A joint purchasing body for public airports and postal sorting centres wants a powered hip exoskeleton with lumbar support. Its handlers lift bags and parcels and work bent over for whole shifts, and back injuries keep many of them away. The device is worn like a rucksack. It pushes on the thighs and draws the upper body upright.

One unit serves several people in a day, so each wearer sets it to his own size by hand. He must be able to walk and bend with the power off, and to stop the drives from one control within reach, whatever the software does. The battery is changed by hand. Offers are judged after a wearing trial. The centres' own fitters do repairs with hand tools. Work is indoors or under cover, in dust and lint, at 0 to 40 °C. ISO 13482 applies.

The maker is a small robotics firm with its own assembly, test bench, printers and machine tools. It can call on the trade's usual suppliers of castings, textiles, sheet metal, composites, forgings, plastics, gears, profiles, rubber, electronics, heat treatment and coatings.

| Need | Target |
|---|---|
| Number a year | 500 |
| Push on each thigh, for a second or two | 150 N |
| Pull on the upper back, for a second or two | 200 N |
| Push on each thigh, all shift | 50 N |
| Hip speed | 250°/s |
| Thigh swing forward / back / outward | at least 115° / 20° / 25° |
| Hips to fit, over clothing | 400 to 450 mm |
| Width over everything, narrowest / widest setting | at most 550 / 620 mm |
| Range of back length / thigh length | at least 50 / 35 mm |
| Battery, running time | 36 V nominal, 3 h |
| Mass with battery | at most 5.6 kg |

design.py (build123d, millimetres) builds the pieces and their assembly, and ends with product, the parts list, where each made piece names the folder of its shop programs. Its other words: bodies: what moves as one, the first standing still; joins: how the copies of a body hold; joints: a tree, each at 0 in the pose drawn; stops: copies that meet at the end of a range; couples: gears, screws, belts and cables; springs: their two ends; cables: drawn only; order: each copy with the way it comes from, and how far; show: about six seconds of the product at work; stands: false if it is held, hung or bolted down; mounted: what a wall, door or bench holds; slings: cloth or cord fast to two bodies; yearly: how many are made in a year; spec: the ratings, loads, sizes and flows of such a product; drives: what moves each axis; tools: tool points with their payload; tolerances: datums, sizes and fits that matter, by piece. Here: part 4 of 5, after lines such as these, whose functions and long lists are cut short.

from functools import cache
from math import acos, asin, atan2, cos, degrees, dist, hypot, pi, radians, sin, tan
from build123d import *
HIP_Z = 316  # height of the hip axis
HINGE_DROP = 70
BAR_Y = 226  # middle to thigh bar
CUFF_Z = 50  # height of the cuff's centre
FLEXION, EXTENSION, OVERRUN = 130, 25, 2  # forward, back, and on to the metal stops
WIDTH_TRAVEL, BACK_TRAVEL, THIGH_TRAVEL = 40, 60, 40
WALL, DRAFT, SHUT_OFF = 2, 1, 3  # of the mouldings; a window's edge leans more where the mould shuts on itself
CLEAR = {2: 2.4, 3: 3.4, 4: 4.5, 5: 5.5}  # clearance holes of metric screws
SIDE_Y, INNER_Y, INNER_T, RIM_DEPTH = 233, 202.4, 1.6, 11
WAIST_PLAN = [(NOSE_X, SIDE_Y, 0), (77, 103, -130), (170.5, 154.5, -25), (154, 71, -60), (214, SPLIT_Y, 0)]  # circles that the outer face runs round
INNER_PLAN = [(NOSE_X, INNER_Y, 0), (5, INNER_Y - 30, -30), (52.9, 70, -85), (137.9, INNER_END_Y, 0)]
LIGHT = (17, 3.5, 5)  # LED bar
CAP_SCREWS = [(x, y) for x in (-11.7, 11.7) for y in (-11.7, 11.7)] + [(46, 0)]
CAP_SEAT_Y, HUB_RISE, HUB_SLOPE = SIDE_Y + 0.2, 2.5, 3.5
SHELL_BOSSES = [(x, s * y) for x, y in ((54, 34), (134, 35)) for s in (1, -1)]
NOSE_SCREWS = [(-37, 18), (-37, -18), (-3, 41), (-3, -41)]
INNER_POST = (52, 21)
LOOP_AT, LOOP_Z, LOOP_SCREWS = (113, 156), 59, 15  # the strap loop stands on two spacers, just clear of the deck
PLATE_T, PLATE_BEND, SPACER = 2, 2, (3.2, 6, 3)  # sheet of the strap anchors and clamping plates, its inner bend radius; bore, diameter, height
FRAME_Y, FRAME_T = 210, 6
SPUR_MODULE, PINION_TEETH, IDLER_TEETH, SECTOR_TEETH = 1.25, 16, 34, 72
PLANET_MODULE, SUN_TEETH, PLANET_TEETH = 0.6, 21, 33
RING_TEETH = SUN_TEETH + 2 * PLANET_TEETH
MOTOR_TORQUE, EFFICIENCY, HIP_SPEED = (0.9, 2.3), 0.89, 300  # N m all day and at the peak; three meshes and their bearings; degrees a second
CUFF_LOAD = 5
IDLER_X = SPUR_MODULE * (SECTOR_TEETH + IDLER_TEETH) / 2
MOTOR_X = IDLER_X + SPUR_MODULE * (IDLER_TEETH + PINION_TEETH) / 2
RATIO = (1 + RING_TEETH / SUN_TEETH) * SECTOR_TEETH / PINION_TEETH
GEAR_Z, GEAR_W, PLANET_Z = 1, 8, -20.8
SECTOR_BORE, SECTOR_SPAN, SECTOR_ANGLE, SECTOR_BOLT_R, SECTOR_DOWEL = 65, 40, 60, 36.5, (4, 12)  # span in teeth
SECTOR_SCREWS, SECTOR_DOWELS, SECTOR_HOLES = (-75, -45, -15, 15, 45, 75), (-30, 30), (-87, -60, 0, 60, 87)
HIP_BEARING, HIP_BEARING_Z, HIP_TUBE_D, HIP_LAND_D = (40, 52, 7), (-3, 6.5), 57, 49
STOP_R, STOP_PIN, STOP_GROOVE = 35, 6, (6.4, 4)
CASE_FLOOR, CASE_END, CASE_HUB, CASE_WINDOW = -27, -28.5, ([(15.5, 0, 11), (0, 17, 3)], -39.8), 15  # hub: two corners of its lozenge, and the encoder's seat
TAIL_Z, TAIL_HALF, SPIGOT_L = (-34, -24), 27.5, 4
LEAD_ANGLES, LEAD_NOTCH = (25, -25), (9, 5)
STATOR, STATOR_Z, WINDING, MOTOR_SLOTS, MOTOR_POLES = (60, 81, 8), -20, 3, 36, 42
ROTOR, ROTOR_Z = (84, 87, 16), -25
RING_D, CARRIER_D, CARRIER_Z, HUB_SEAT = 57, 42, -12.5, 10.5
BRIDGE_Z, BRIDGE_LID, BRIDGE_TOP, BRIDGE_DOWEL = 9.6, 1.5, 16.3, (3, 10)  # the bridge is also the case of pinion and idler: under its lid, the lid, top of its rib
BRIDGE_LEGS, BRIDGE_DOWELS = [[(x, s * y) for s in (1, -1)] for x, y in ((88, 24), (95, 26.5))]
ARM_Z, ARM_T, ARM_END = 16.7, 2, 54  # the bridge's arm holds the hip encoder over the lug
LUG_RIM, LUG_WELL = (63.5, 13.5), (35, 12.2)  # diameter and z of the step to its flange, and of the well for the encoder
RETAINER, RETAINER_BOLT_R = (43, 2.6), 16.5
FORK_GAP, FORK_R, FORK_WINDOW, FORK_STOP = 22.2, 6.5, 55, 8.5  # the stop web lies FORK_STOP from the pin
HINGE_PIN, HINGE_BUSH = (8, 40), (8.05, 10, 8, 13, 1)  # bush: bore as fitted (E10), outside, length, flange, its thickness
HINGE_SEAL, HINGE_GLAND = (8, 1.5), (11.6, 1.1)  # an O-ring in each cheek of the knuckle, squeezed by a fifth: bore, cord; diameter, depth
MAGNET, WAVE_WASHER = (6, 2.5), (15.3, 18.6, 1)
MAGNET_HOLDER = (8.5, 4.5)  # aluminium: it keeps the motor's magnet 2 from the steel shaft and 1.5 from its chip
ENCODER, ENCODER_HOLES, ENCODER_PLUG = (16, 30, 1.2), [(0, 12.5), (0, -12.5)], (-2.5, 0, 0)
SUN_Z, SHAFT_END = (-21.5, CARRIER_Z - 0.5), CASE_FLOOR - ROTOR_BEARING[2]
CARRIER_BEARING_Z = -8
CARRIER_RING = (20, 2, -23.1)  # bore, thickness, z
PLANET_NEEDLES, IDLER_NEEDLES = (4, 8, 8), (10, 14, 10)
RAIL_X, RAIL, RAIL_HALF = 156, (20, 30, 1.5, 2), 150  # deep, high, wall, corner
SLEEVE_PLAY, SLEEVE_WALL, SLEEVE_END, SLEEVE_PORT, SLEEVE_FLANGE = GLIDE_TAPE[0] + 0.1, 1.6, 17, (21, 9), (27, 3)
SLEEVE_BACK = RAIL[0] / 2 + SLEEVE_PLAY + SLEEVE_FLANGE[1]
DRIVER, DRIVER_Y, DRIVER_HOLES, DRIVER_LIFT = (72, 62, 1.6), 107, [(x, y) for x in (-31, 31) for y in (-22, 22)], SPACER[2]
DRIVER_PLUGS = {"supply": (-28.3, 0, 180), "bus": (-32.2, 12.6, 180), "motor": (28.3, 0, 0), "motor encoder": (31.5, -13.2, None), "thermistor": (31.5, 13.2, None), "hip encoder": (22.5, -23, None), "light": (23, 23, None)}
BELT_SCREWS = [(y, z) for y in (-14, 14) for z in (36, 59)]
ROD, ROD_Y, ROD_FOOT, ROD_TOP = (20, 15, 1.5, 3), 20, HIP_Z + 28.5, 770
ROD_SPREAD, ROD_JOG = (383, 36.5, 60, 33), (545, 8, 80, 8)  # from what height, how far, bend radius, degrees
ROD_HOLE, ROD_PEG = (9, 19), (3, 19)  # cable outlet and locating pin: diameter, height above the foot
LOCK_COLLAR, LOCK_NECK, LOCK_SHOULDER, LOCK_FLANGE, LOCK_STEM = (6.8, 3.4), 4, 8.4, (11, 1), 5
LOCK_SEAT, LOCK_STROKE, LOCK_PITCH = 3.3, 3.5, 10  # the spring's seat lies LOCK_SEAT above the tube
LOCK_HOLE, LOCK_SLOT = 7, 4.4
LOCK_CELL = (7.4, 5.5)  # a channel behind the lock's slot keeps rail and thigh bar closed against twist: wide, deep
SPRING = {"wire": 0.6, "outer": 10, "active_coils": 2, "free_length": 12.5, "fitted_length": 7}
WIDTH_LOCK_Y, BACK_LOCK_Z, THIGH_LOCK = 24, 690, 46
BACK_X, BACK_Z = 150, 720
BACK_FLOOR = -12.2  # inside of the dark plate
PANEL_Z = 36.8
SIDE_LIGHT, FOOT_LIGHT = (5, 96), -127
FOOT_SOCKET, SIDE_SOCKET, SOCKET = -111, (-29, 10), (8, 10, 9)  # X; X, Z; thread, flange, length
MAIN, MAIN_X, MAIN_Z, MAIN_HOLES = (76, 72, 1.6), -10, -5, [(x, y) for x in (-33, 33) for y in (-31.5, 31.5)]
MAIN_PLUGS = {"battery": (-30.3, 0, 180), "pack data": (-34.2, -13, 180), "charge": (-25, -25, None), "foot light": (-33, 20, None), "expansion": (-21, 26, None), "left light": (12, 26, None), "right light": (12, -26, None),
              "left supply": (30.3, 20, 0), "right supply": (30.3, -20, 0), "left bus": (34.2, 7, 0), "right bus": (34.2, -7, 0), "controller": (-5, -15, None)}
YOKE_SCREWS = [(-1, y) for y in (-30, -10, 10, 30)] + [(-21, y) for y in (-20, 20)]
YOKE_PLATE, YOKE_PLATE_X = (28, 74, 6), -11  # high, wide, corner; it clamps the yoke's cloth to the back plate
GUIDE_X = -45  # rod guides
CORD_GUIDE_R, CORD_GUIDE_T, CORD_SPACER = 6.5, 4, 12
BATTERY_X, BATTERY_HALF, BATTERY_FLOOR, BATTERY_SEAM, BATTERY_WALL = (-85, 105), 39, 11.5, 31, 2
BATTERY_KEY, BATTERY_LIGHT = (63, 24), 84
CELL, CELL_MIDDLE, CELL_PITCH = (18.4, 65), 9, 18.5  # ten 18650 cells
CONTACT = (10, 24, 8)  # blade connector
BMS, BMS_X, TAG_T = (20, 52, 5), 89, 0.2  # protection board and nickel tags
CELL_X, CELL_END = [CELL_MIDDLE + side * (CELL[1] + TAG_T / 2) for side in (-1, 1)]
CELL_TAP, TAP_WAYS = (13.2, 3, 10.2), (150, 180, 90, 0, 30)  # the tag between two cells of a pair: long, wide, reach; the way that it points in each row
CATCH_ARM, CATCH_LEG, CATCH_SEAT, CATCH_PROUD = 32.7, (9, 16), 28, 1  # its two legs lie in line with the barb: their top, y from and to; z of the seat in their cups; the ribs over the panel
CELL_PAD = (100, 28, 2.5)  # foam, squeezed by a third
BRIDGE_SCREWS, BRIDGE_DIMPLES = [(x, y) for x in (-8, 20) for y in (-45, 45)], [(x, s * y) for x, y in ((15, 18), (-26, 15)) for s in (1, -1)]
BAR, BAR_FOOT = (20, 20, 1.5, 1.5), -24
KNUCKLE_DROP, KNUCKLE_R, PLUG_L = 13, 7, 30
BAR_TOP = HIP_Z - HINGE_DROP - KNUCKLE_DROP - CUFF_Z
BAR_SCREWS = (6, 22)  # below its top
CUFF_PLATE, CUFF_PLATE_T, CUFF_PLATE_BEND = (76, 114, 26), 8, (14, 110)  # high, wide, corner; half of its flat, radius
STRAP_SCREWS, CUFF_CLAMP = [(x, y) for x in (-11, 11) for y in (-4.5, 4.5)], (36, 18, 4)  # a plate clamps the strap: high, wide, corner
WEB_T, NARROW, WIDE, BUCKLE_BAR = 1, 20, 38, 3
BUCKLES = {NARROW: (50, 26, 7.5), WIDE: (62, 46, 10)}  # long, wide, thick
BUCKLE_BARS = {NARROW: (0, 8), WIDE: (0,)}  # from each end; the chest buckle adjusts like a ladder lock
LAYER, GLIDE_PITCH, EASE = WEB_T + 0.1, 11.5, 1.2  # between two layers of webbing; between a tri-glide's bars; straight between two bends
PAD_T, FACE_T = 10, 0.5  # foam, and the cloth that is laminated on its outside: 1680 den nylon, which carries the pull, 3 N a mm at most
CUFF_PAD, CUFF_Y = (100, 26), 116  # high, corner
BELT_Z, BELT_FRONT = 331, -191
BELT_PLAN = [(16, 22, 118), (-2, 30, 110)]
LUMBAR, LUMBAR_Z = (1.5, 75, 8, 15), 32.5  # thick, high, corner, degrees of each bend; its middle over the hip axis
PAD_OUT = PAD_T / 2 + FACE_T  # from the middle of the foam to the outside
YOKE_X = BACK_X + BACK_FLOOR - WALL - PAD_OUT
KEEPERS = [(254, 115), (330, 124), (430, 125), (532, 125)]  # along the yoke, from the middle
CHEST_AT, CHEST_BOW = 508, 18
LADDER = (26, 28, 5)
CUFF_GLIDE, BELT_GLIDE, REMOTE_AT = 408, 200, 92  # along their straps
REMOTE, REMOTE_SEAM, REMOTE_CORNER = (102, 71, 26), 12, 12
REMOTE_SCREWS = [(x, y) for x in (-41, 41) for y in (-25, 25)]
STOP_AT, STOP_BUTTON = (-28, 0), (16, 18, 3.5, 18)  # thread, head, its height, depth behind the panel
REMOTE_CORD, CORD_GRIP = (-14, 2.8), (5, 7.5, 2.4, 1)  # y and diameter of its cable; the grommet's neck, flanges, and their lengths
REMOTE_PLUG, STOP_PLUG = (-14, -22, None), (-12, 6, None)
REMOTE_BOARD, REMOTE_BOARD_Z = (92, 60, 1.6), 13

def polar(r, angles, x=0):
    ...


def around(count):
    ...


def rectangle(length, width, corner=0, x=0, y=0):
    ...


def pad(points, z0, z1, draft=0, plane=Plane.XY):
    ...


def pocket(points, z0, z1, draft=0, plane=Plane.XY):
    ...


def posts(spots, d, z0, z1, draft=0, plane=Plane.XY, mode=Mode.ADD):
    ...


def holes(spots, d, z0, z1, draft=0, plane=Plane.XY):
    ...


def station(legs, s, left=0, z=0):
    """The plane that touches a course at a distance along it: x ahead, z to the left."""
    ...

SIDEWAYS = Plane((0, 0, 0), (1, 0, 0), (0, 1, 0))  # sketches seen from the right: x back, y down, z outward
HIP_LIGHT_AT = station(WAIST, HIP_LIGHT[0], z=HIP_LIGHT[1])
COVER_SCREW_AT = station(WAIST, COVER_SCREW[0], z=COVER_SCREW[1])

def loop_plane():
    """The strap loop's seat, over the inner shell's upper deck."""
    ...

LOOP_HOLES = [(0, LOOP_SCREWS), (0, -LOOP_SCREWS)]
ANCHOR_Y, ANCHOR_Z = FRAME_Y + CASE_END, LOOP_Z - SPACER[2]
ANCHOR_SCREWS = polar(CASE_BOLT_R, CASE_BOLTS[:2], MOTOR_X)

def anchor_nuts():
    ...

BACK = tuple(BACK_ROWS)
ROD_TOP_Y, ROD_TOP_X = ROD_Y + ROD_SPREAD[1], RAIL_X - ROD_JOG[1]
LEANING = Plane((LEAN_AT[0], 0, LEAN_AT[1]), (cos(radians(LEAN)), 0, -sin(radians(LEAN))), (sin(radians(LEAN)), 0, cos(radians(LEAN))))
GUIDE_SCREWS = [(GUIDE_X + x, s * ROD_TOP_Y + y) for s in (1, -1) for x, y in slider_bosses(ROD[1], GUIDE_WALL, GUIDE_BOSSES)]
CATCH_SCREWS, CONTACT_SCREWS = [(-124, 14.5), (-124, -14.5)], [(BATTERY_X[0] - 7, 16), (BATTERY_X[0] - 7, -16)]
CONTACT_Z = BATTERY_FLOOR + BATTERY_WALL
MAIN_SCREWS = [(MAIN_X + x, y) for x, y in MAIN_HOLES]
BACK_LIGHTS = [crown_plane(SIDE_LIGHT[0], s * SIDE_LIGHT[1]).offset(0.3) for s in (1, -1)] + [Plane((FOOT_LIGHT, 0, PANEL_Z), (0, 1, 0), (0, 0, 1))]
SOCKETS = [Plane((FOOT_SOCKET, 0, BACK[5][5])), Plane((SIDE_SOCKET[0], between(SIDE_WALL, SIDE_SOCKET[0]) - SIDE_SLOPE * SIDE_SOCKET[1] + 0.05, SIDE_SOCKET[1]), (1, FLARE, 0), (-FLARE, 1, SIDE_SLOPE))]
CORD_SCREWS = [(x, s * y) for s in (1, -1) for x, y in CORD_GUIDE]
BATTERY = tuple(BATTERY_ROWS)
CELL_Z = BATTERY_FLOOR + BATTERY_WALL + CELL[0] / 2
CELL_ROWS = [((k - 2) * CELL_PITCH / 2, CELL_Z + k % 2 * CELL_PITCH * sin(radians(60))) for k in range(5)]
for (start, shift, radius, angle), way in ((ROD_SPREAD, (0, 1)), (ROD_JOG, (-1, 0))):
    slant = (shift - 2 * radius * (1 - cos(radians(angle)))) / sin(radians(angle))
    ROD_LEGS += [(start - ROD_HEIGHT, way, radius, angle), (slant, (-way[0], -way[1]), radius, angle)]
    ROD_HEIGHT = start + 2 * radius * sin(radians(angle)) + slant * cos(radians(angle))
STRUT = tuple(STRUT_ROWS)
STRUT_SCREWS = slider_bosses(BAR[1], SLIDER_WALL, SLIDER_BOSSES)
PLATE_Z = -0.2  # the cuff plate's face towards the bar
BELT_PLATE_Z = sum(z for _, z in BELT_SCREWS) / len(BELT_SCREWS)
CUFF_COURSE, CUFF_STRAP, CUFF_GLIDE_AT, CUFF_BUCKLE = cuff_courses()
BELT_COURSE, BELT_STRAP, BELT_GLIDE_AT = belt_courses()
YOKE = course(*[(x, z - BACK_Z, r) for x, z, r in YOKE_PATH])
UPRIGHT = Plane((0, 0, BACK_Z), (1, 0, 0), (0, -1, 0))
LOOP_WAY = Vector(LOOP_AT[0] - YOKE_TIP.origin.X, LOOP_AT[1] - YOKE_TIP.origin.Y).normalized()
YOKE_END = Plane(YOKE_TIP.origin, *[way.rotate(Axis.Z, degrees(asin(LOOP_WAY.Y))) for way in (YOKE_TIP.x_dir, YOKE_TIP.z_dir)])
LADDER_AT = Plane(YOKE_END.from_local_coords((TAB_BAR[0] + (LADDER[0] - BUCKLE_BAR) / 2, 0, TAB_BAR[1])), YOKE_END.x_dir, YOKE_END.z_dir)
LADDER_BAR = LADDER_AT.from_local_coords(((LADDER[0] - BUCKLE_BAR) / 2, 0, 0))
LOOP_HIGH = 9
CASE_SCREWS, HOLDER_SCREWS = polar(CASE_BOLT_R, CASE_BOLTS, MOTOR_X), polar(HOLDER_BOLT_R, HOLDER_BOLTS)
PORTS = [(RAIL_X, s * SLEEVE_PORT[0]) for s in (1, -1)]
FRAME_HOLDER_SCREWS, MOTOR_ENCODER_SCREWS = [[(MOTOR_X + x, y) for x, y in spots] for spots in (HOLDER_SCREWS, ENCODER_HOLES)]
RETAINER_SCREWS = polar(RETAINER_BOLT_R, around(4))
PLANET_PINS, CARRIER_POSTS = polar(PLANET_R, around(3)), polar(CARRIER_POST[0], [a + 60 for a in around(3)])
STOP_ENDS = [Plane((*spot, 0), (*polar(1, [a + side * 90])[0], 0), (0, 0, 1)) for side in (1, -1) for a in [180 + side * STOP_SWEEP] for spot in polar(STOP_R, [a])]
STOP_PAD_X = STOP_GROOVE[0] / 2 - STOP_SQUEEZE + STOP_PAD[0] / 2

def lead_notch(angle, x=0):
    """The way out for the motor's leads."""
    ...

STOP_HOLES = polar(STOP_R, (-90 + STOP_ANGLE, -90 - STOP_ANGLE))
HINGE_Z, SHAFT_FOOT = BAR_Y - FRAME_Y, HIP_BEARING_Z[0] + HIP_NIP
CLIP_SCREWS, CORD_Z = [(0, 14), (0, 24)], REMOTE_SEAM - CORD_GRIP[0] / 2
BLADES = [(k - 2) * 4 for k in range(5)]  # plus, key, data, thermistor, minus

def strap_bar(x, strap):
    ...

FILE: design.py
def buckle_body(strap):
    """Length of a half, up to the room for its bars."""
    return BUCKLES[strap][0] / 2 - BUCKLE_BARS[strap][-1] - 2 * BUCKLE_BAR


def buckle_half(strap, side):
    """The body of a buckle's socket (+x) or plug, with its strap bar."""
    long, wide, thick = BUCKLES[strap]
    pad([(side * x, z, r) for x, z, r in ((0.1, -thick / 2, 0), (long / 2, -thick / 3, 1), (long / 2, thick / 3, 1), (0.1, thick / 2, 0))], -wide / 2, wide / 2, plane=Plane.XZ)
    pocket(rectangle(long - 2 * buckle_body(strap), strap + 1, 0, side * long / 2), -thick, thick)
    for x in BUCKLE_BARS[strap]:
        strap_bar(side * ((long - BUCKLE_BAR) / 2 - x), strap)


def make_buckle_socket(strap):
    long, wide, thick = BUCKLES[strap]
    with BuildPart() as socket:
        buckle_half(strap, 1)
        pocket(rectangle(2 * buckle_body(strap) - 4, wide - 6), -thick / 4, thick / 4)
        holes([(buckle_body(strap) / 2, s * (wide / 2 + 1.5)) for s in (1, -1)], wide / 3, -thick, thick)
    return socket.part


def make_buckle_plug(strap):
    long, wide, thick = BUCKLES[strap]
    with BuildPart() as plug:
        buckle_half(strap, -1)
        for y in (wide / 2 - 4.6, 0, 4.6 - wide / 2):
            pad(rectangle(buckle_body(strap) - 2, 3, 0, buckle_body(strap) / 2 - 1.5, y), 0.1 - thick / 4, thick / 4 - 0.1)
    return plug.part


def make_ladder_lock():
    long, wide, thick = LADDER
    with BuildPart() as ladder:
        pad(rectangle(long, wide, 2), -thick / 2, thick / 2)
        pocket(rectangle(long + 2, NARROW + 1), -thick, thick)
        for x in (-1, 0, 1):
            strap_bar(x * (long - BUCKLE_BAR) / 2, NARROW)
    return ladder.part


def make_tri_glide():
    long = 2 * GLIDE_PITCH + BUCKLE_BAR + 2
    with BuildPart() as glide:
        pad(rectangle(long, WIDE + 7, 2), -2, 2)
        pocket(rectangle(long + 2, WIDE + 1), -2, 2)
        for x in (-1, 0, 1):
            strap_bar(x * GLIDE_PITCH, WIDE)
    return glide.part


def make_strap_loop():
    with BuildPart() as loop:
        pad(rectangle(9, 2 * LOOP_SCREWS + 8, 4), 0, 2)
        for side in (1, -1):
            pad([(-3, 1), (3, 1), (3, LOOP_HIGH + 3, 3), (-3, LOOP_HIGH + 3, 3)], side * (NARROW / 2 + 0.3), side * (NARROW / 2 + 2), plane=Plane.XZ)
        posts([(0, LOOP_HIGH)], BUCKLE_BAR, -NARROW / 2 - 1, NARROW / 2 + 1, plane=Plane.XZ)
        holes(LOOP_HOLES, CLEAR[3], 0, 2)
    return loop.part


def make_belt_clip():
    with BuildPart() as clip:
        pad([(29, 0), (8, 0), (8, -0.8), (28.2, -0.8), (28.2, -3.5), (4, -3.5), (-4, -WEB_T), (-22, -WEB_T), (-26, -3), (-26, -3.8), (-22, -2), (-4, -2), (4, -4.3), (29, -4.3)], -8, 8, plane=Plane.YZ)
        holes(CLIP_SCREWS, 3.2, -1, 0)
        holes(CLIP_SCREWS, 6.5, -5, -1)
    return clip.part


# ---- Setting out: each copy's place, body and joins, in the order of assembly

PLACES, BODIES, JOINS, ORDER = {}, {"frame": []}, [], []
JOINTS, COUPLES, STOPS, SPRINGS, SLINGS, DRIVES, TOOLS, CABLES = [], [], [], [], [], [], [], []
SIDES = {"left": -1, "right": 1}
PLUS_X, MINUS_X, PLUS_Z, MINUS_Z = (1, 0, 0), (-1, 0, 0), (0, 0, 1), (0, 0, -1)
HERE, OVER, ALONG_X = Pos(), Rot(180, 0, 0), Plane.YZ.location


def numbers(vector):
    return [round(v, 3) + 0 for v in Vector(vector)]


def spot(frame, x=0, y=0, z=0):
    return numbers((frame * Pos(x, y, z)).position)


def heading(frame, way):
    return numbers((frame * Pos(*way)).position - frame.position)


def sided(plane, side):
    """A place on the right, or its mirror image for a piece that is symmetric in its y."""
    return Plane(*[(v.X, side * v.Y, v.Z) for v in (plane.origin, plane.x_dir, plane.z_dir)]).location


def join(first, second, how):
    JOINS.append([first, second, how])


class Group:
    """Pieces that are put together in one frame. A piece comes from the way given; press=..., glue=... name what it is joined to."""

    def __init__(self, name, frame, body):
        self.name, self.frame, self.body, self.steps = name, frame, body, []

    def copy(self, piece, place, body=None):
        PLACES.setdefault(piece, []).append(self.frame * place)
        BODIES.setdefault(body or self.body, []).append(f"{piece}-{len(PLACES[piece])}")
        return BODIES[body or self.body][-1]

    def step(self, names, way, travel):
        """The way is a direction, several moves, a word for soft goods, or the strap that the piece is threaded along."""
        if isinstance(way, str):
            how = {"in_place" if way in ("wound", "threaded") else "along": way}
        else:
            how = {"path": [heading(self.frame, move) for move in way]} if isinstance(way[0], tuple) else {"from": heading(self.frame, way), "travel": travel}
        self.steps.append({"put": names, **(how if self.steps else {})})

    def each(self, piece, places, way=PLUS_Z, travel=40, body=None, **joins):
        names = [self.copy(piece, place, body) for place in places]
        self.step(names, way, travel)
        JOINS.extend([name, other, how] for name in names for how, other in joins.items())
        return names

    def put(self, piece, place=HERE, *words, **joins):
        return self.each(piece, [place], *words, **joins)[0]

    def at(self, piece, spots, z, way=1, plane=Plane.XY, travel=40, **words):
        """Screws, washers and pins that stand on a face at z, and come from the side that it looks to."""
        places = [plane.location * Pos(x, y, z) * (HERE if way > 0 else OVER) for x, y in spots]
        return self.each(piece, places, tuple(plane.z_dir * way), travel, **words)

    def pair(self, unit, parts, place, way, bodies):
        names = [self.copy(f"{unit} {part}", place, body) for part, body in zip(parts, bodies)]
        self.step(names, way, 40)
        return names

    def bearing(self, unit, place, way, inner, outer):
        return self.pair(unit, ("inner ring", "outer ring"), place, way, (inner, outer))

    def take(self, group, way, travel):
        ORDER.append({"group": group.name, "steps": group.steps})
        self.step(["@" + group.name], way, travel)


def hinge(name, on, moves, at, axis=(0, 1, 0), **words):
    JOINTS.append({"name": name, "type": "hinge", "on": on, "moves": moves, "at": at, "axis": list(axis), **words})


def locked_slide(name, on, moves, axis, travel, seat, pin, spring, tube, guide, keeper):
    """A slide that a sprung pin locks; the ends of the slot in the tube are its stops."""
    lock, at, beyond = name + " lock", spot(seat), (LOCK_HOLE - LOCK_NECK) / 2
    ends = [-beyond, travel + beyond]
    JOINTS.append({"name": name, "type": "slide", "on": on, "moves": moves, "at": at, "axis": list(axis), "range": ends, "after": {lock: LOCK_STROKE}, "holds_by": [pin, tube]})
    JOINTS.append({"name": lock, "type": "slide", "on": moves, "moves": lock, "at": at, "axis": heading(seat, MINUS_Z), "range": [0, LOCK_STROKE]})
    STOPS.extend([{"joint": name, "at": end, "between": [pin, tube]} for end in ends])
    STOPS.extend([{"joint": lock, "at": 0, "between": keeper}, {"joint": lock, "at": LOCK_STROKE, "between": [pin, guide]}])
    SPRINGS.append({"copy": spring, "from": [moves, at], "to": [lock, spot(seat, z=SPRING["fitted_length"])]})


def meshing(angle, teeth, other_teeth, toward=0):
    """How a wheel is turned that meshes with one at this angle, and lies toward this side of it."""
    return toward + 180 + (180 - (angle - toward) * teeth) / other_teeth


def drive_frame(side):
    return Pos(0, side * FRAME_Y, HIP_Z) * Rot(-side * 90, 0, 0)


def outward_frame(side, y, z):
    """y up, z outward."""
    return Plane((0, side * y, z), (-side, 0, 0), (0, side, 0)).location


def hip_drive(hand, side):
    """Side frame, motor, both gear stages and the lug."""
    frame, motor = drive_frame(side), Pos(MOTOR_X, 0)
    waist, lug, idler, carrier, rotor = [f"{hand} {body}" for body in ("waist", "lug", "idler", "carrier", "rotor")]
    sector_turn = -side * SECTOR_ANGLE
    idler_turn = meshing(sector_turn, SECTOR_TEETH, IDLER_TEETH)
    carrier_turn = meshing(idler_turn, IDLER_TEETH, PINION_TEETH)
    planet_turns = [(a, a - a * RING_TEETH / PLANET_TEETH) for a in (carrier_turn + k for k in around(3))]
    sun_turn = meshing(planet_turns[0][1], PLANET_TEETH, SUN_TEETH, carrier_turn + 180)

    holding = Group(f"{hand} stator", frame * motor, waist)
    holder = holding.put("Stator holder")
    carrier_rings = holding.bearing("Carrier bearing", Pos(0, 0, CARRIER_BEARING_Z), MINUS_Z, carrier, waist)
    ring_gear = holding.put("Ring gear", Pos(0, 0, PLANET_Z), MINUS_Z, press=holder)
    stator = holding.put("Motor stator", Pos(0, 0, STATOR_Z), MINUS_Z, glue=holder)
    join(carrier_rings[1], holder, "press")

    carrying = Group(f"{hand} planets", frame * motor * Rot(0, 0, carrier_turn), carrier)
    spider = carrying.put("Carrier")
    front_rings = carrying.bearing("Rotor bearing", Pos(0, 0, CARRIER_Z), MINUS_Z, rotor, carrier)
    shims = lambda z: carrying.at("Planet shim", PLANET_PINS, z, -1)
    shims(CARRIER_Z)
    planets = []
    for k, ((x, y), (_, turned)) in enumerate(zip(PLANET_PINS, planet_turns)):
        name = f"{hand} planet {k + 1}"
        wheel = Group(name, carrying.frame * Pos(x, y, PLANET_Z) * Rot(0, 0, turned - carrier_turn), name)
        planets.append(wheel.put("Planet"))
        join(wheel.pair("Planet bearing", ("cup", "needles"), HERE, PLUS_Z, (name, carrier))[0], planets[-1], "press")
        carrying.take(wheel, MINUS_Z, 30)
    shims(PLANET_Z - 0.1)
    cover_ring = carrying.put("Carrier ring", Pos(0, 0, CARRIER_RING[2]), MINUS_Z)
    carrying.at("Countersunk screw M3x8", CARRIER_POSTS, CARRIER_RING[2], -1)
    pins = carrying.each("Planet pin", [Pos(x, y, CARRIER_RING[2]) for x, y in PLANET_PINS], MINUS_Z, press=spider)  # pressed until flush with the ring
    # inner rings sit on k5 journals, a few thousandths tight, which are drawn at their nominal size
    JOINS.extend([[pin, cover_ring, "press"] for pin in pins] + [[front_rings[1], spider, "press"], [carrier_rings[0], spider, "press"]])

    spinning = Group(f"{hand} rotor", frame * motor * Rot(0, 0, sun_turn), rotor)
    sun = spinning.put("Sun shaft")
    hub = spinning.put("Rotor hub", HERE, MINUS_Z, press=sun)
    magnets = spinning.put("Motor rotor", Pos(0, 0, ROTOR_Z), glue=hub)
    rear_rings = spinning.bearing("Rotor bearing", Pos(0, 0, SHAFT_END), MINUS_Z, rotor, waist)
    cup = spinning.put("Magnet holder", Pos(0, 0, SHAFT_END - MAGNET_HOLDER[1]), MINUS_Z, glue=sun)
    spinning.put("Encoder magnet", Pos(0, 0, SHAFT_END - MAGNET_HOLDER[1]), MINUS_Z, glue=cup)
    join(rear_rings[0], sun, "press")
    join(front_rings[0], sun, "glue")  # retaining compound; the wave washer holds the shaft's shoulder on the ring

    casing = Group(f"{hand} case", frame, waist)
    join(rear_rings[1], casing.put("Drive case"), "glue")  # it sets while the wave washer preloads both rotor bearings
    casing.put("Wave washer", motor * Pos(0, 0, SHAFT_END - WAVE_WASHER[2]))

    swinging = Group(f"{hand} lug", outward_frame(side, FRAME_Y, HIP_Z), lug)
    turned = Rot(0, 0, 90 + side * (90 - SECTOR_ANGLE))
    arm = swinging.put("Output lug")
    dowels = swinging.each("Sector dowel", [turned * Pos(x, y, GEAR_Z) for x, y in polar(SECTOR_BOLT_R, SECTOR_DOWELS)], press=arm)
    sector = swinging.put("Sector gear", turned * Pos(0, 0, GEAR_Z), MINUS_Z)
    swinging.at("Countersunk screw M3x12", polar(SECTOR_BOLT_R, SECTOR_SCREWS), GEAR_Z, -1, Plane(turned))
    swinging.put("Stop pin", Pos(*STOP_HOLES[side > 0], 0.5 - STOP_GROOVE[1]), press=arm)
    swinging.put("Encoder magnet", Pos(0, 0, LUG_WELL[1] - MAGNET[1]), glue=arm)
    for way in (1, -1):
        seat = ALONG_X * Pos(-HINGE_DROP, HINGE_Z, way * FORK_GAP / 2) * (OVER if way > 0 else HERE)
        bush = swinging.put("Hinge bush", seat, [(-way * HINGE_BUSH[2], 0, 0), (0, 0, 20)], press=arm)  # oversize as sold, drawn as fitted

    idling = Group(f"{hand} idler", frame * Pos(IDLER_X, 0, GEAR_Z) * Rot(0, 0, idler_turn), idler)
    idler_wheel = idling.put("Idler")
    join(idling.pair("Idler bearing", ("cup", "needles"), HERE, PLUS_Z, (idler, waist))[0], idler_wheel, "press")

    bridging = Group(f"{hand} bridge", frame, waist)
    bridge = bridging.put("Gear bridge")
    pinion_rings = bridging.bearing("Pinion bearing", motor * Pos(0, 0, BRIDGE_Z), MINUS_Z, carrier, waist)
    JOINS.extend([[pinion_rings[0], spider, "press"], [pinion_rings[1], bridge, "press"]])
    bridging.put("Encoder board", Pos(0, 0, ARM_Z) * Rot(0, 180, 0), MINUS_Z)
    bridging.at("Cap screw M2x3", ENCODER_HOLES, ARM_Z - ENCODER[2], -1)

    drive = Group(f"{hand} waist", frame, waist)
    plate = drive.put("Side frame")
    drive.take(holding, MINUS_Z, 30)
    drive.at("Countersunk screw M3x10", FRAME_HOLDER_SCREWS, 0)
    drive.take(carrying, MINUS_Z, 50)
    join(drive.bearing("Hip bearing", Pos(0, 0, HIP_BEARING_Z[1]), PLUS_Z, lug, waist)[1], plate, "press")
    drive.each("Stop pad", [end.location * Pos(STOP_PAD_X, 0, -STOP_GROOVE[1]) for end in STOP_ENDS], glue=plate)
    drive.take(swinging, PLUS_Z, 30)
    drive.put("Bearing spacer", HERE, MINUS_Z, body=lug)
    join(drive.bearing("Hip bearing", Pos(0, 0, HIP_BEARING_Z[0]), MINUS_Z, lug, waist)[1], plate, "press")
    drive.put("Bearing retainer", Pos(0, 0, HIP_BEARING_Z[0]) * OVER, MINUS_Z, body=lug)
    drive.at("Countersunk screw M3x8", RETAINER_SCREWS, HIP_BEARING_Z[0] - RETAINER[1], -1, body=lug)
    pinion = drive.put("Pinion", motor * Pos(0, 0, GEAR_Z) * Rot(0, 0, carrier_turn), body=carrier, glue=spider)  # the hexagon drives; retaining compound takes up its play
    drive.at("Idler pin", [(IDLER_X, 0)], -FRAME_T, press=plate)  # it stops on the stator holder's flange, and so do the dowels
    drive.at("Bridge dowel", BRIDGE_DOWELS, -FRAME_T, press=plate)
    drive.at("Idler shim", [(IDLER_X, 0)], 0)
    drive.take(idling, PLUS_Z, 30)
    drive.at("Idler shim", [(IDLER_X, 0)], GEAR_Z + IDLER_NEEDLES[2] + 0.1)
    drive.take(bridging, PLUS_Z, 30)  # the motor's side is still open, so an anvil backs the carrier as the pinion bearing is pressed on
    drive.at("Countersunk screw M4x16", BRIDGE_LEGS, BRIDGE_Z + BRIDGE_LID)
    drive.take(spinning, MINUS_Z, 40)
    drive.take(casing, MINUS_Z, 40)
    drive.at("Countersunk screw M4x12", CASE_SCREWS, 0)
    drive.put("Encoder board", motor * Pos(0, 0, CASE_HUB[1] - ENCODER[2]), MINUS_Z)
    drive.at("Cap screw M2x5", MOTOR_ENCODER_SCREWS, CASE_HUB[1] - ENCODER[2], -1)

    hinge(f"{hand} hip", waist, lug, spot(frame), range=[-EXTENSION, FLEXION])
    hinge(idler, waist, idler, spot(frame, IDLER_X))
    hinge(carrier, waist, carrier, spot(frame, MOTOR_X))
    hinge(rotor, waist, rotor, spot(frame, MOTOR_X))
    COUPLES.append({"follows": idler, "drive": f"{hand} hip", "ratio": -SECTOR_TEETH / IDLER_TEETH, "between": [idler_wheel, sector]})
    COUPLES.append({"follows": carrier, "drive": idler, "ratio": -IDLER_TEETH / PINION_TEETH, "between": [pinion, idler_wheel]})
    for k, (planet, (x, y)) in enumerate(zip(planets, PLANET_PINS)):
        name = f"{hand} planet {k + 1}"
        hinge(name, carrier, name, spot(carrying.frame, x, y, PLANET_Z))
        COUPLES.append({"follows": name, "drive": carrier, "ratio": -RING_TEETH / PLANET_TEETH, "between": [planet, ring_gear], "planet": True})
    COUPLES.append({"follows": rotor, "drive": carrier, "ratio": 1 + RING_TEETH / SUN_TEETH, "between": [sun, planets[0]], "planet": True})
    DRIVES.append({"joint": f"{hand} hip", "by": [stator, magnets], "rated": int(MOTOR_TORQUE[0] * RATIO * EFFICIENCY), "peak": int(MOTOR_TORQUE[1] * RATIO * EFFICIENCY), "speed": HIP_SPEED, "brake": False})
    return drive, arm, bush


WAIST_FRAME = Pos(0, 0, HIP_Z)
SLEEVE_X = RAIL_X + SLEEVE_BACK


def waist_half(hand, side):
    """The drive with its sleeve, driver board and shells."""
    half, arm, bush = hip_drive(hand, side)
    sleeve = half.put("Waist sleeve", Pos(RAIL_X, 0, TAIL_Z[0]), MINUS_Z)
    half.at("Cap screw M5x20", PORTS, TAIL_Z[1])

    shelling = Group(f"{hand} hip shell", WAIST_FRAME, half.body)
    outward, light = Plane(sided(SIDEWAYS, side)), Plane(sided(HIP_LIGHT_AT, side))
    shell = shelling.put(f"Hip shell {hand}")
    shelling.at("Light", [(0, 0)], -LIGHT[2], 1, light, glue=shell)
    shelling.at("Insert M3x4", [(0, 0)], 0, 1, Plane(sided(COVER_SCREW_AT, side)), press=shell)
    shelling.at("Hub cap", [(0, 0)], CAP_SEAT_Y, 1, outward)
    shelling.at("Tapping screw 2.2x4.5", CAP_SCREWS, CAP_SEAT_Y + 1.1, 1, outward)

    anchoring = Group(f"{hand} strap anchor", WAIST_FRAME, half.body)
    anchor = anchoring.put(f"Strap anchor {hand}")
    anchoring.at("Clinch nut M3", [(x, side * y) for x, y in anchor_nuts()], ANCHOR_Z - PLATE_T, -1, press=anchor)

    half.frame = WAIST_FRAME
    spots = [(side * DRIVER_Y + y, z) for y, z in DRIVER_HOLES]
    half.at("Thermal pad", [(side * DRIVER_Y, 0)], SLEEVE_X, 1, Plane.YZ, glue=sleeve)
    half.at("Board spacer", spots, SLEEVE_X, 1, Plane.YZ)
    half.put("Driver board", ALONG_X * Pos(side * DRIVER_Y, 0, SLEEVE_X + DRIVER_LIFT) * Rot(0, 0, 90 - side * 90), PLUS_X)
    half.at("Button screw M3x8", spots, SLEEVE_X + DRIVER_LIFT + DRIVER[2], 1, Plane.YZ)
    half.at("Standoff M3x12", [(side * INNER_POST[0], INNER_POST[1])], RAIL_X - SLEEVE_PORT[1] / 2, -1, Plane.YZ)
    half.take(anchoring, PLUS_Z, 40)
    half.at("Button screw M4x8", [(x, -side * z) for x, z in ANCHOR_SCREWS], ANCHOR_Y - PLATE_T, -1, outward)
    half.take(shelling, (0, side, 0), 110)
    half.at("Tapping screw 2.9x13", SHELL_BOSSES, FRAME_Y - FRAME_T, -1, outward)
    half.put(f"Inner shell {hand}", HERE, (0, -side, 0), 220)
    half.at("Button screw M3x6", NOSE_SCREWS, INNER_Y, -1, outward)
    half.at("Button screw M3x8", [(side * INNER_POST[0], INNER_POST[1])], INNER_PLAN[-1][0], -1, Plane.YZ)
    deck = Plane(sided(loop_plane(), side))
    half.at("Board spacer", LOOP_HOLES, -SPACER[2], 1, deck)
    loop = half.at("Strap loop", [(0, 0)], 0, 1, deck)[0]
    half.at("Button screw M3x10", LOOP_HOLES, 2, 1, deck)
    return half, sleeve, arm, loop, bush


def thigh_link(hand, side):
    """Bar, strut and cuff."""
    thigh, cuff, lock = f"{hand} thigh", f"{hand} cuff", f"{hand} thigh length lock"
    link = Group(f"{hand} thigh", Plane((0, side * (BAR_Y - BAR[0] / 2), CUFF_Z), (0, 0, 1), (0, side, 0)).location, thigh)
    bar = link.put("Thigh bar")
    pivot, middle = (BAR_TOP + KNUCKLE_DROP, BAR[0] / 2), (BAR[1] / 2 - HINGE_GLAND[1] + FORK_GAP / 2 - HINGE_BUSH[4]) / 2
    knuckle = link.put("Knuckle", Pos(pivot[0], 0, pivot[1]) * Rot(0, 0, -90), PLUS_X, 50)
    for way in (1, -1):
        seal = link.at("Hinge seal", [pivot], way * middle, way, Plane.XZ)[0]
        link.at("Button screw M3x8", [(BAR_TOP - x, BAR[0] / 2) for x in BAR_SCREWS], way * BAR[1] / 2, way, Plane.XZ)
    link.at("Button screw M3x6", [(BAR_TOP - BAR_SCREWS[0], 0)], BAR[0] - LOCK_CELL[1])
    link.body, seat, top = cuff, Pos(THIGH_LOCK, 0, BAR[0] + LOCK_SEAT), STRUT[2][5]
    guide = link.put("Thigh slider")
    spring, pin = link.put("Lock spring", seat), link.put("Thigh lock pin", seat, body=lock)
    button = link.put("Strut button", Pos(THIGH_LOCK, 0, top), body=lock)
    cover = link.put("Strut cover")
    link.put("Cuff plate", HERE, MINUS_Z)
    link.at("Tapping screw 2.9x25", STRUT_SCREWS, PLATE_Z - WALL, -1)
    locked_slide(f"{hand} thigh length", thigh, cuff, MINUS_Z, THIGH_TRAVEL, link.frame * seat, pin, spring, bar, guide, [button, cover])

    leg = link.frame.inverse() * Pos(0, side * CUFF_Y, CUFF_Z) * (HERE if side > 0 else OVER)
    strapping = Group(f"{hand} cuff strap", link.frame * leg, cuff)
    ends = strapping.pair("Wide buckle", ("socket", "plug"), CUFF_BUCKLE.location, PLUS_Z, (cuff, cuff))
    strap = strapping.put("Cuff strap", HERE, "threaded", sew=ends[0], tie=ends[1])
    strapping.put("Tri-glide", CUFF_GLIDE_AT.location, strap, tie=strap)
    link.take(strapping, MINUS_Z, 40)
    inside = PLATE_Z - CUFF_PLATE_T - WEB_T
    link.at("Cuff clamp", [(0, 0)], inside, -1)
    link.at("Tapping screw 2.9x9.5", STRAP_SCREWS, inside - PLATE_T, -1)
    link.put("Cuff pad", leg, "threaded", glue=link.put("Cuff face", leg, "threaded", sew=strap))  # laminated flat, then curled into the strap
    TOOLS.append({"on": strap, "at": [0, side * CUFF_Y, CUFF_Z], "payload_kg": CUFF_LOAD})
    return link, knuckle, seal


BACK_FRAME = Plane((BACK_X, 0, BACK_Z), (0, 0, 1), (1, 0, 0)).location


def battery_pack():
    pack = Group("battery", BACK_FRAME, "back")
    floor, lying = BATTERY_FLOOR + BATTERY_WALL, Rot(0, 90, 0)
    block, cells = Group("cell block", BACK_FRAME, "back"), {}
    for k in (0, 2, 4, 1, 3):  # five pairs in series, turned end for end
        middle, turned = Pos(CELL_MIDDLE, *CELL_ROWS[k]), Rot(0, 0, 180 * (k % 2))
        stick, cell_at = Group(f"cell pair {k + 1}", BACK_FRAME, "back"), lambda x: middle * turned * Pos(x, 0, 0) * lying
        first = stick.put("Cell", cell_at(CELL_X - CELL_MIDDLE))
        tap = stick.put("Cell tap", middle * ALONG_X * Rot(0, 0, TAP_WAYS[k]) * Pos(CELL_TAP[2] - CELL_TAP[0] / 2, 0, -TAG_T / 2), weld=first)  # a folded tab, drawn as one layer
        cells[k] = [first, stick.put("Cell", cell_at(TAG_T / 2), weld=tap)]
        block.take(stick, PLUS_Z, 40)
    for k in range(4):
        (y0, z0), (y1, z1) = CELL_ROWS[k : k + 2]
        x = CELL_X - TAG_T if k % 2 else CELL_END
        tag = block.put("Nickel tag", ALONG_X * Pos((y0 + y1) / 2, (z0 + z1) / 2, x) * Rot(0, 0, degrees(atan2(z1 - z0, y1 - y0))))
        join(tag, cells[k][1], "weld")
        join(tag, cells[k + 1][0], "weld")
    tray = pack.put("Battery tray")
    pack.take(block, PLUS_Z, 50)
    pack.put("Protection board", Pos(BMS_X, 0, floor), glue=tray)
    pack.put("Blade socket", Pos(BATTERY_X[0], 0, CONTACT_Z), glue=tray)
    top = Group("battery lid", BACK_FRAME, "back")
    lid = top.put("Battery lid")
    top.put("Cell pad", Pos(CELL_MIDDLE, 0, BATTERY[1][5] - BATTERY_WALL - CELL_PAD[2]), MINUS_Z, glue=lid)
    top.put("Ring key", Pos(BATTERY_KEY[0], 0, BATTERY[1][5] - 0.5), glue=lid)
    top.put("Light", Pos(BATTERY_LIGHT, 0, BATTERY[1][5] - LIGHT[2]) * Rot(0, 0, 90), glue=lid)
    pack.take(top, PLUS_Z, 40)
    join(lid, tray, "weld")  # ultrasonic
    return pack, lid

def back_halves():
    """The dark plate with board and rod guides; the light shell with all that it carries."""
    plate = Group("back plate", BACK_FRAME, "back")
    plate.put("Back plate")
    guides = plate.each("Rod guide", [Pos(GUIDE_X, y, BACK_FLOOR - PLATE_Z) for y in (ROD_TOP_Y, -ROD_TOP_Y)])
    plate.at("Tapping screw 2.9x13", GUIDE_SCREWS, BACK_FLOOR - WALL, -1)
    plate.put("Main board", Pos(MAIN_X, 0, MAIN_Z))
    plate.at("Tapping screw 2.9x9.5", MAIN_SCREWS, MAIN_Z + MAIN[2])
    plate.put("Blade plug", Pos(BATTERY_X[0], 0, CONTACT_Z))
    plate.at("Tapping screw 2.9x9.5", CONTACT_SCREWS, CONTACT_Z + 4)

    outer = Group("back shell", BACK_FRAME, "back")
    shell = outer.put("Back shell")
    for at in BACK_LIGHTS:
        outer.at("Light", [(0, 0)], -LIGHT[2], 1, at, glue=shell)
    for name, at in zip(("Charging socket", "Expansion socket"), SOCKETS):
        outer.at(name, [(0, 0)], 0, 1, at)
        outer.at("Socket nut", [(0, 0)], -WALL - 0.04, -1, at, 10)
    catch = outer.put("Battery catch", HERE, MINUS_Z)
    outer.at("Tapping screw 2.9x6.5", CATCH_SCREWS, CATCH_SEAT - WALL, -1)
    outer.put("Battery bridge")
    outer.at("Tapping screw 2.9x9.5", BRIDGE_SCREWS, BACK[5][5] - WALL, -1)
    outer.at("Guide spacer", CORD_SCREWS, 0, 1, LEANING)
    outer.at("Button screw M3x8", CORD_SCREWS, -WALL - 1, -1, LEANING)
    outer.each("Cord guide", [LEANING.location * Pos(0, 0, CORD_SPACER) * Rot(0, 0, a) for a in (0, 180)], tuple(LEANING.z_dir))
    outer.at("Countersunk screw M3x8", CORD_SCREWS, CORD_SPACER + CORD_GUIDE_T, 1, LEANING)
    return plate, outer, guides[1], shell, catch


def hand_controller():
    remote = Group("controller", Pos(0, 0, BELT_Z + 11) * station(BELT_STRAP, REMOTE_AT, -WEB_T / 2).location * OVER, "frame")
    remote.put("Controller lid")
    remote.at("Stop button", [STOP_AT], REMOTE[2])
    remote.at("Button nut", [STOP_AT], REMOTE[2] - WALL, -1)
    remote.put("Keypad", HERE, MINUS_Z)
    remote.put("Controller board", Pos(0, 0, REMOTE_BOARD_Z), MINUS_Z)
    lower = Group("controller base", remote.frame, "frame")
    lower.put("Controller base")
    lower.put("Cord grip", ALONG_X * Pos(REMOTE_CORD[0], CORD_Z, -REMOTE[0] / 2 - 0.1))
    remote.take(lower, MINUS_Z, 40)
    remote.at("Tapping screw 2.9x9.5", REMOTE_SCREWS, REMOTE_BOARD_Z - WALL, -1)
    clip = remote.put("Belt clip", HERE, MINUS_Z)
    remote.at("Tapping screw 2.9x6.5", CLIP_SCREWS, -0.8, -1)
    return remote, clip


def padded(name, frame, body):
    group = Group(name.lower(), frame, body)
    return group, group.put(f"{name} face", HERE, "wound", glue=group.put(f"{name} pad"))  # the cloth is laminated on flat, and bends with the foam


def buckled(name, size, frame, body, buckle, straps):
    """A buckle with its two straps."""
    group = Group(name.lower() + "s", frame, body)
    ends = group.pair(f"{size} buckle", ("socket", "plug"), buckle, PLUS_Z, (body, body))
    straps = group.each(name, straps, "threaded")
    JOINS.extend([end, strap, "tie"] for end, strap in zip(ends, straps))
    return group, straps


def harness(whole, loops):
    """Belt, shoulder yoke and straps."""
    belt, face = padded("Belt", Pos(0, 0, BELT_Z), "frame")
    whole.put("Lumbar plate", Pos(0, 0, HIP_Z + LUMBAR_Z), MINUS_X)
    whole.take(belt, MINUS_X, 60)
    spots, front = [(y, HIP_Z + z) for y, z in BELT_SCREWS], BELT_PLAN[0][0] + BELT_PLAN[0][2] - FACE_T
    whole.at("Belt clamp", [(0, HIP_Z + BELT_PLATE_Z)], front, -1, Plane.YZ)
    whole.at("Button screw M4x12", spots, front - PLATE_T, -1, Plane.YZ)
    front, straps = buckled("Belt strap", "Wide", belt.frame, "frame", Plane((BELT_FRONT, 0, 0), (0, -1, 0), MINUS_X).location, [OVER, HERE])
    for strap, turned in zip(straps, (OVER, HERE)):
        front.put("Tri-glide", turned * BELT_GLIDE_AT.location, strap, tie=strap)
        join(strap, face, "sew")
    whole.take(front, MINUS_X, 80)
    remote, clip = hand_controller()
    whole.take(remote, PLUS_Z, 70)
    join(clip, straps[1], "clamp")

    yoke, face = padded("Yoke", UPRIGHT.location, "back")
    chest = UPRIGHT.location * station(YOKE, CHEST_AT, -PAD_OUT).location * OVER
    across = [Plane((0, 0, 0), (0, side, 0), (side, 0, 0)).location for side in (1, -1)]
    front, straps = buckled("Chest strap", "Narrow", chest, "back", Pos(0, 0, CHEST_BOW) * Rot(0, 0, 90), across)
    yoke.frame = HERE
    yoke.take(front, heading(chest, PLUS_Z), 30)
    JOINS.extend([strap, face, "sew"] for strap in straps)
    ladders = []
    for hand, side in SIDES.items():
        yoke.each("Strap keeper", [UPRIGHT.location * station(YOKE, s, -PAD_OUT - WEB_T, -side * y).location for s, y in KEEPERS], "threaded", sew=face)
        hanging = Group(f"{hand} ladder lock", HERE, "back")
        ladders.append(hanging.put("Ladder lock", sided(LADDER_AT, side)))
        join(hanging.put("Ladder tab", sided(YOKE_END, side) * Rot(90, 0, 0), "threaded", sew=ladders[-1]), face, "sew")
        yoke.take(hanging, MINUS_X, 30)
    whole.body = "back"
    whole.take(yoke, MINUS_X, 60)
    spots, front = [(y, BACK_Z + x) for x, y in YOKE_SCREWS], YOKE_X + PAD_T / 2
    whole.put("Yoke clamp", BACK_FRAME * Pos(YOKE_PLATE_X, 0, front - PLATE_T - BACK_X), MINUS_X)
    whole.at("Tapping screw 2.9x9.5", spots, front - PLATE_T, -1, Plane.YZ)
    for (hand, side), ladder, loop in zip(SIDES.items(), ladders, loops):
        strap = whole.put("Side strap", sided(Plane(LADDER_BAR, LOOP_WAY, PLUS_Z), side) * Rot(90, 0, 0), "threaded", tie=ladder)
        join(strap, loop, "sew")
        SLINGS.append([strap, "back", f"{hand} waist"])


def cable(d, colour, *runs):
    """Runs of a body, a frame and corners; each corner is rounded to three diameters, or as far as its legs allow."""
    stops = [(body, Vector(spot(frame, *corner))) for body, frame, *corners in runs for corner in corners]
    legs = [b[1] - a[1] for a, b in zip(stops, stops[1:])]
    reach = [0] + [3 * d * tan(radians(a.get_angle(b)) / 2) for a, b in zip(legs, legs[1:])] + [0]
    through = []
    for k, leg in enumerate(legs):
        share = min(1, leg.length / (reach[k] + reach[k + 1] + 1e-6))
        for (body, corner), along in ((stops[k], reach[k] * share), (stops[k + 1], -reach[k + 1] * share)):
            at = numbers(corner + leg.normalized() * along)
            if not through or dist(at, through[-1][1]) > 0.5:
                through.append([body, at, numbers(leg.normalized())])
    CABLES.append({"d": d, "finish": colour + " rubber", "through": through})


def two_leads(colour, *runs, side=1):
    """Go and return, side by side."""
    for finish, aside in ((colour, 0.35 * side), ("black", -0.35 * side)):
        cable(1.2, finish, *[(body, Pos(aside, aside, aside) * frame, *corners) for body, frame, *corners in runs])


def lead_in(plug, thickness, lead):
    """The last two corners of a cable that ends in a plug on a board."""
    x, y, mouth = plug
    if mouth is None:
        return (x, y, thickness + lead), (x, y, thickness + 1)
    return (*Vector(x, y) + Vector(*polar(lead, [mouth])[0]) + Vector(0, 0, thickness + 2.5),), (x, y, thickness + 2.5)


def down_the_rod(side, across, behind):
    """From the top of a spine rod to the hole at its foot."""
    (start, shift, radius, angle), (high, jog, wide, slant) = ROD_SPREAD, ROD_JOG
    spread, lean = start + radius * tan(radians(angle) / 2), high + wide * tan(radians(slant) / 2)
    line = [(ROD_TOP_X, ROD_TOP_Y, ROD_TOP), (ROD_TOP_X, ROD_TOP_Y, lean + jog / tan(radians(slant))), (RAIL_X, ROD_TOP_Y, lean), (RAIL_X, ROD_TOP_Y, spread + shift / tan(radians(angle))), (RAIL_X, ROD_Y, spread),
            (RAIL_X - 5, ROD_Y, ROD_FOOT + ROD_HOLE[1])]
    return [(x + behind, side * (y + across), z + behind * (z < start)) for x, y, z in line]


def wiring(hand, side):
    """The two trunk cables, which have a loop for each slide, and the leads of one hip. The trunk cables are threaded up the rod with their contacts crimped on, and these then click into their housings."""
    waist, turned, flip = f"{hand} waist", WAIST_FRAME * (HERE if side > 0 else OVER), lambda *corners: [(x, side * y, z) for x, y, z in corners]
    main, driver = PLACES["Main board"][0], next(place for place in PLACES["Driver board"] if place.position.Y * side > 0)
    plugged = lambda name, lead: (waist, driver, *lead_in(DRIVER_PLUGS[name], DRIVER[2], lead))
    for name, d, across, behind, loop, bight, lead in (("supply", 4, 1.7, 0, 84, ((201, 43, -33), (177, 43, -33)), 36), ("bus", 2.5, -1.4, -1.8, 90, ((196, 39, -28), (181, 38, -28)), 37)):
        plug, rod = MAIN_PLUGS[f"{hand} {name}"], down_the_rod(side, across, behind)
        cable(d, "black", ("back", main, *lead_in(plug, MAIN[2], 14)[::-1]), ("back", BACK_FRAME, (loop, plug[1], -1), (loop, -rod[0][1], -2)), ("frame", HERE, *rod),
              ("frame", WAIST_FRAME, *flip((197 + across * 2, ROD_Y + across, ROD_FOOT - HIP_Z + ROD_HOLE[1] + behind))), (waist, WAIST_FRAME, *flip(*bight)), plugged(name, lead))
    notch = lambda angle, y: (waist, drive_frame(side) * lead_notch(angle, MOTOR_X).location, (37, y, -7.6), (52, y, -7.6))
    round_tail = lambda z: (waist, turned, (163, 188, z), (177, 173, z * 0.95))
    for k, colour in enumerate(("orange", "blue", "yellow"), -1):
        x, y, mouth = DRIVER_PLUGS["motor"]
        cable(1.8, colour, notch(LEAD_ANGLES[0], 2 * k), round_tail(-32 - 2 * k), (waist, driver, *lead_in((x, y - 3.5 * k, mouth), DRIVER[2], 31)))
    two_leads("white", notch(LEAD_ANGLES[1], 0), round_tail(30), plugged("thermistor", 12))
    under = (waist, turned, (MOTOR_X + ENCODER_PLUG[0], 167.5, 0), (MOTOR_X + 22, 167.5, 0), (138, 165, -31), (174, 161, -31), (185, 150, -22))
    two_leads("grey", under, plugged("motor encoder", 12))
    along_wall = lambda z, r: [(x, side * y, z) for x, y in [(WAIST_PLAN[1][0] + u, WAIST_PLAN[1][1] + v) for u, v in polar(r, (68, 57, 46))] + [(183, 171)]]
    channel_run = flip((-ENCODER_PLUG[0], 228.3, 0), (-8, 228.3, 0), (-8, 229.8, -6), (38, 229.8, -6), (50, 228, -14), (84, 226, -28), (102, 225, -41))
    two_leads("grey", (waist, WAIST_FRAME, *channel_run, *along_wall(-42, 124)), plugged("hip encoder", 14))
    two_leads("green", (waist, WAIST_FRAME * sided(HIP_LIGHT_AT, side), (5, 0, -LIGHT[2]), (5, 0, -LIGHT[2] - 3)), (waist, WAIST_FRAME, *along_wall(43, 123)), plugged("light", 16))
    light = BACK_FRAME * BACK_LIGHTS[side > 0].location
    two_leads("green", ("back", light, (0, 0, -LIGHT[2]), (0, 0, -LIGHT[2] - 4)), ("back", BACK_FRAME, *flip((18, -82, 12), (18, -47, 12), (14, -41, 6.5))), ("back", main, *lead_in(MAIN_PLUGS[f"{hand} light"], MAIN[2], 10)))


def back_wiring():
    """Leads in the back plate and in the battery."""
    run, plug, end, board_top = lambda *corners: ("back", BACK_FRAME, *corners), BATTERY_X[0] - 7, CELL_END, CONTACT_Z + BMS[2]
    plugged = lambda name, lead: ("back", PLACES["Main board"][0], *lead_in(MAIN_PLUGS[name], MAIN[2], lead))
    for y, colour in ((BLADES[0], "red"), (BLADES[-1], "black")):
        x, _, mouth = MAIN_PLUGS["battery"]
        cable(2.4, colour, run((plug, y, CONTACT_Z + 1), (plug, y, 7.4), (-68, y / 2, 7.4)), ("back", PLACES["Main board"][0], *lead_in((x, y / 3.2, mouth), MAIN[2], 18)))
        side = y / abs(y)
        cable(2.4, colour, run((BMS_X + 5, side * 25, board_top - 1), (BMS_X + 5, side * 33, board_top - 1), (-66, side * 33, board_top - 1), (-66, y, board_top - 1), (BATTERY_X[0] + CONTACT[0] - 1, y, board_top - 1)))
    cable(1.5, "grey", run((plug, 0, CONTACT_Z + 1), (plug, 0, 7.4), (-80, 0, 7.4)), plugged("pack data", 20))
    two_leads("red", run((FOOT_SOCKET, 0, BACK[5][5] - SOCKET[2]), (FOOT_SOCKET, 0, 21), (-104, -26, 21), (-98, -26, 20), (-92, -26, 7.4), (-60, -22, 7.4)), plugged("charge", 10), side=-1)
    two_leads("green", run((FOOT_LIGHT, 0, PANEL_Z - LIGHT[2]), (FOOT_LIGHT, 0, 26), (-119, 6, 24), (-111, 24, 22), (-98, 26, 20), (-92, 26, 7.4), (-60, 22, 7.4)), plugged("foot light", 10))
    cable(2, "grey", ("back", BACK_FRAME * SOCKETS[1].location, (0, 0, -SOCKET[2]), (0, 0, -SOCKET[2] - 6)), run((-36, 70, 13), (-36, 46.5, 13), (-35, 40.5, 6.5)), plugged("expansion", 11))
    cable(2.4, "red", run((end, CELL_PITCH, CELL_Z + 5.5), (BMS_X, CELL_PITCH, CELL_Z + 5.5), (BMS_X, CELL_PITCH, board_top)))
    cable(2.4, "black", run((CELL_X, -CELL_PITCH, CELL_Z + 5.5), (-65, -CELL_PITCH, CELL_Z + 5.5), (-65, -33, CELL_Z + 5), (BMS_X - 4, -33, CELL_Z + 5), (BMS_X - 4, -22, CELL_Z + 4), (BMS_X - 4, -22, board_top)))
    for node in range(1, 2 * len(CELL_ROWS)):  # a sense lead from each of the nine joints between cells
        (y, z), (y1, z1), pin = CELL_ROWS[(node - 1) // 2], CELL_ROWS[node // 2], (BMS_X - 7, 3 * (node - 5))
        if node % 2:
            (dy, dz), = polar(CELL_TAP[2] + 0.5, [TAP_WAYS[node // 2]])
            way = [(CELL_MIDDLE, y + dy, z + dz), (pin[0] - 3, y + dy, z + dz)]
        elif node % 4:
            way = [(end + TAG_T, (y + y1) / 2, (z + z1) / 2), (pin[0] - 3, (y + y1) / 2, (z + z1) / 2)]
        else:
            side, z = 31 if y + y1 > 0 else -31, (z + z1) / 2
            way = [(CELL_X - TAG_T, (y + y1) / 2, z), (-61, (y + y1) / 2, z), (-61, side, z), (pin[0] - 3, side, z)]
        cable(1, "white", run(*way, (*pin, board_top + 5), (*pin, board_top)))
    cable(1.5, "grey", run((BMS_X + 7, 18, board_top), (BMS_X + 7, 18, 24), (BMS_X + 7, 33, 24), (-70, 33, 24), (-69, 0, 24), (-69, 0, 18), (BATTERY_X[0] + CONTACT[0] - 1, 0, 18)))
    cable(1, "grey", run((BATTERY_KEY[0] + 8, 0, BATTERY[1][5] - 0.5), (BATTERY_KEY[0] + 8, 0, 48.6), (79, 0, 48.4), (81, 0, 40), (BMS_X - 4, -4, 28), (BMS_X - 4, -4, board_top)))
    two_leads("green", run((BATTERY_LIGHT, 4, BATTERY[1][5] - LIGHT[2]), (BATTERY_LIGHT, 4, 36), (BMS_X, 4, 28), (BMS_X, 4, board_top)))


def controller_wiring():
    """Round the belt, under the centre block and up the right rod, with a loop for the back's slide."""
    (y, d), remote, rod = REMOTE_CORD, PLACES["Controller base"][0], down_the_rod(1, -1.3, 1.7)
    belt = [(BELT_PLAN[0][0] + u, BELT_PLAN[0][1] + v, z) for (u, v), z in zip(polar(BELT_PLAN[0][2] + d, (85, 70, 55, 40, 25, 10)), (324, 318, 311, 305, 301, 297))]
    outlet, plug = rod[-1][2], MAIN_PLUGS["controller"]
    cable(d, "black", ("frame", remote, (*REMOTE_PLUG[:2], REMOTE_BOARD_Z - 1), (*REMOTE_PLUG[:2], 4.5), (-33, y, 4.5), (-42, y, CORD_Z), (-66, y, CORD_Z)),
          ("frame", HERE, *belt, (139, 8, 282), (183, 6, 282), (183, 6, outlet - 14), (183, rod[-1][1], outlet), *rod[::-1]),
          ("back", BACK_FRAME, (79, -rod[0][1], -2), (79, -27, -1), (44, -14, 5)), ("back", PLACES["Main board"][0], *lead_in(plug, MAIN[2], 8)))
    two_leads("red", ("frame", remote, (*STOP_AT, REMOTE[2] - STOP_BUTTON[3]), (*STOP_AT, 4.5), (*STOP_PLUG[:2], 4.5), (*STOP_PLUG[:2], REMOTE_BOARD_Z - 1)))
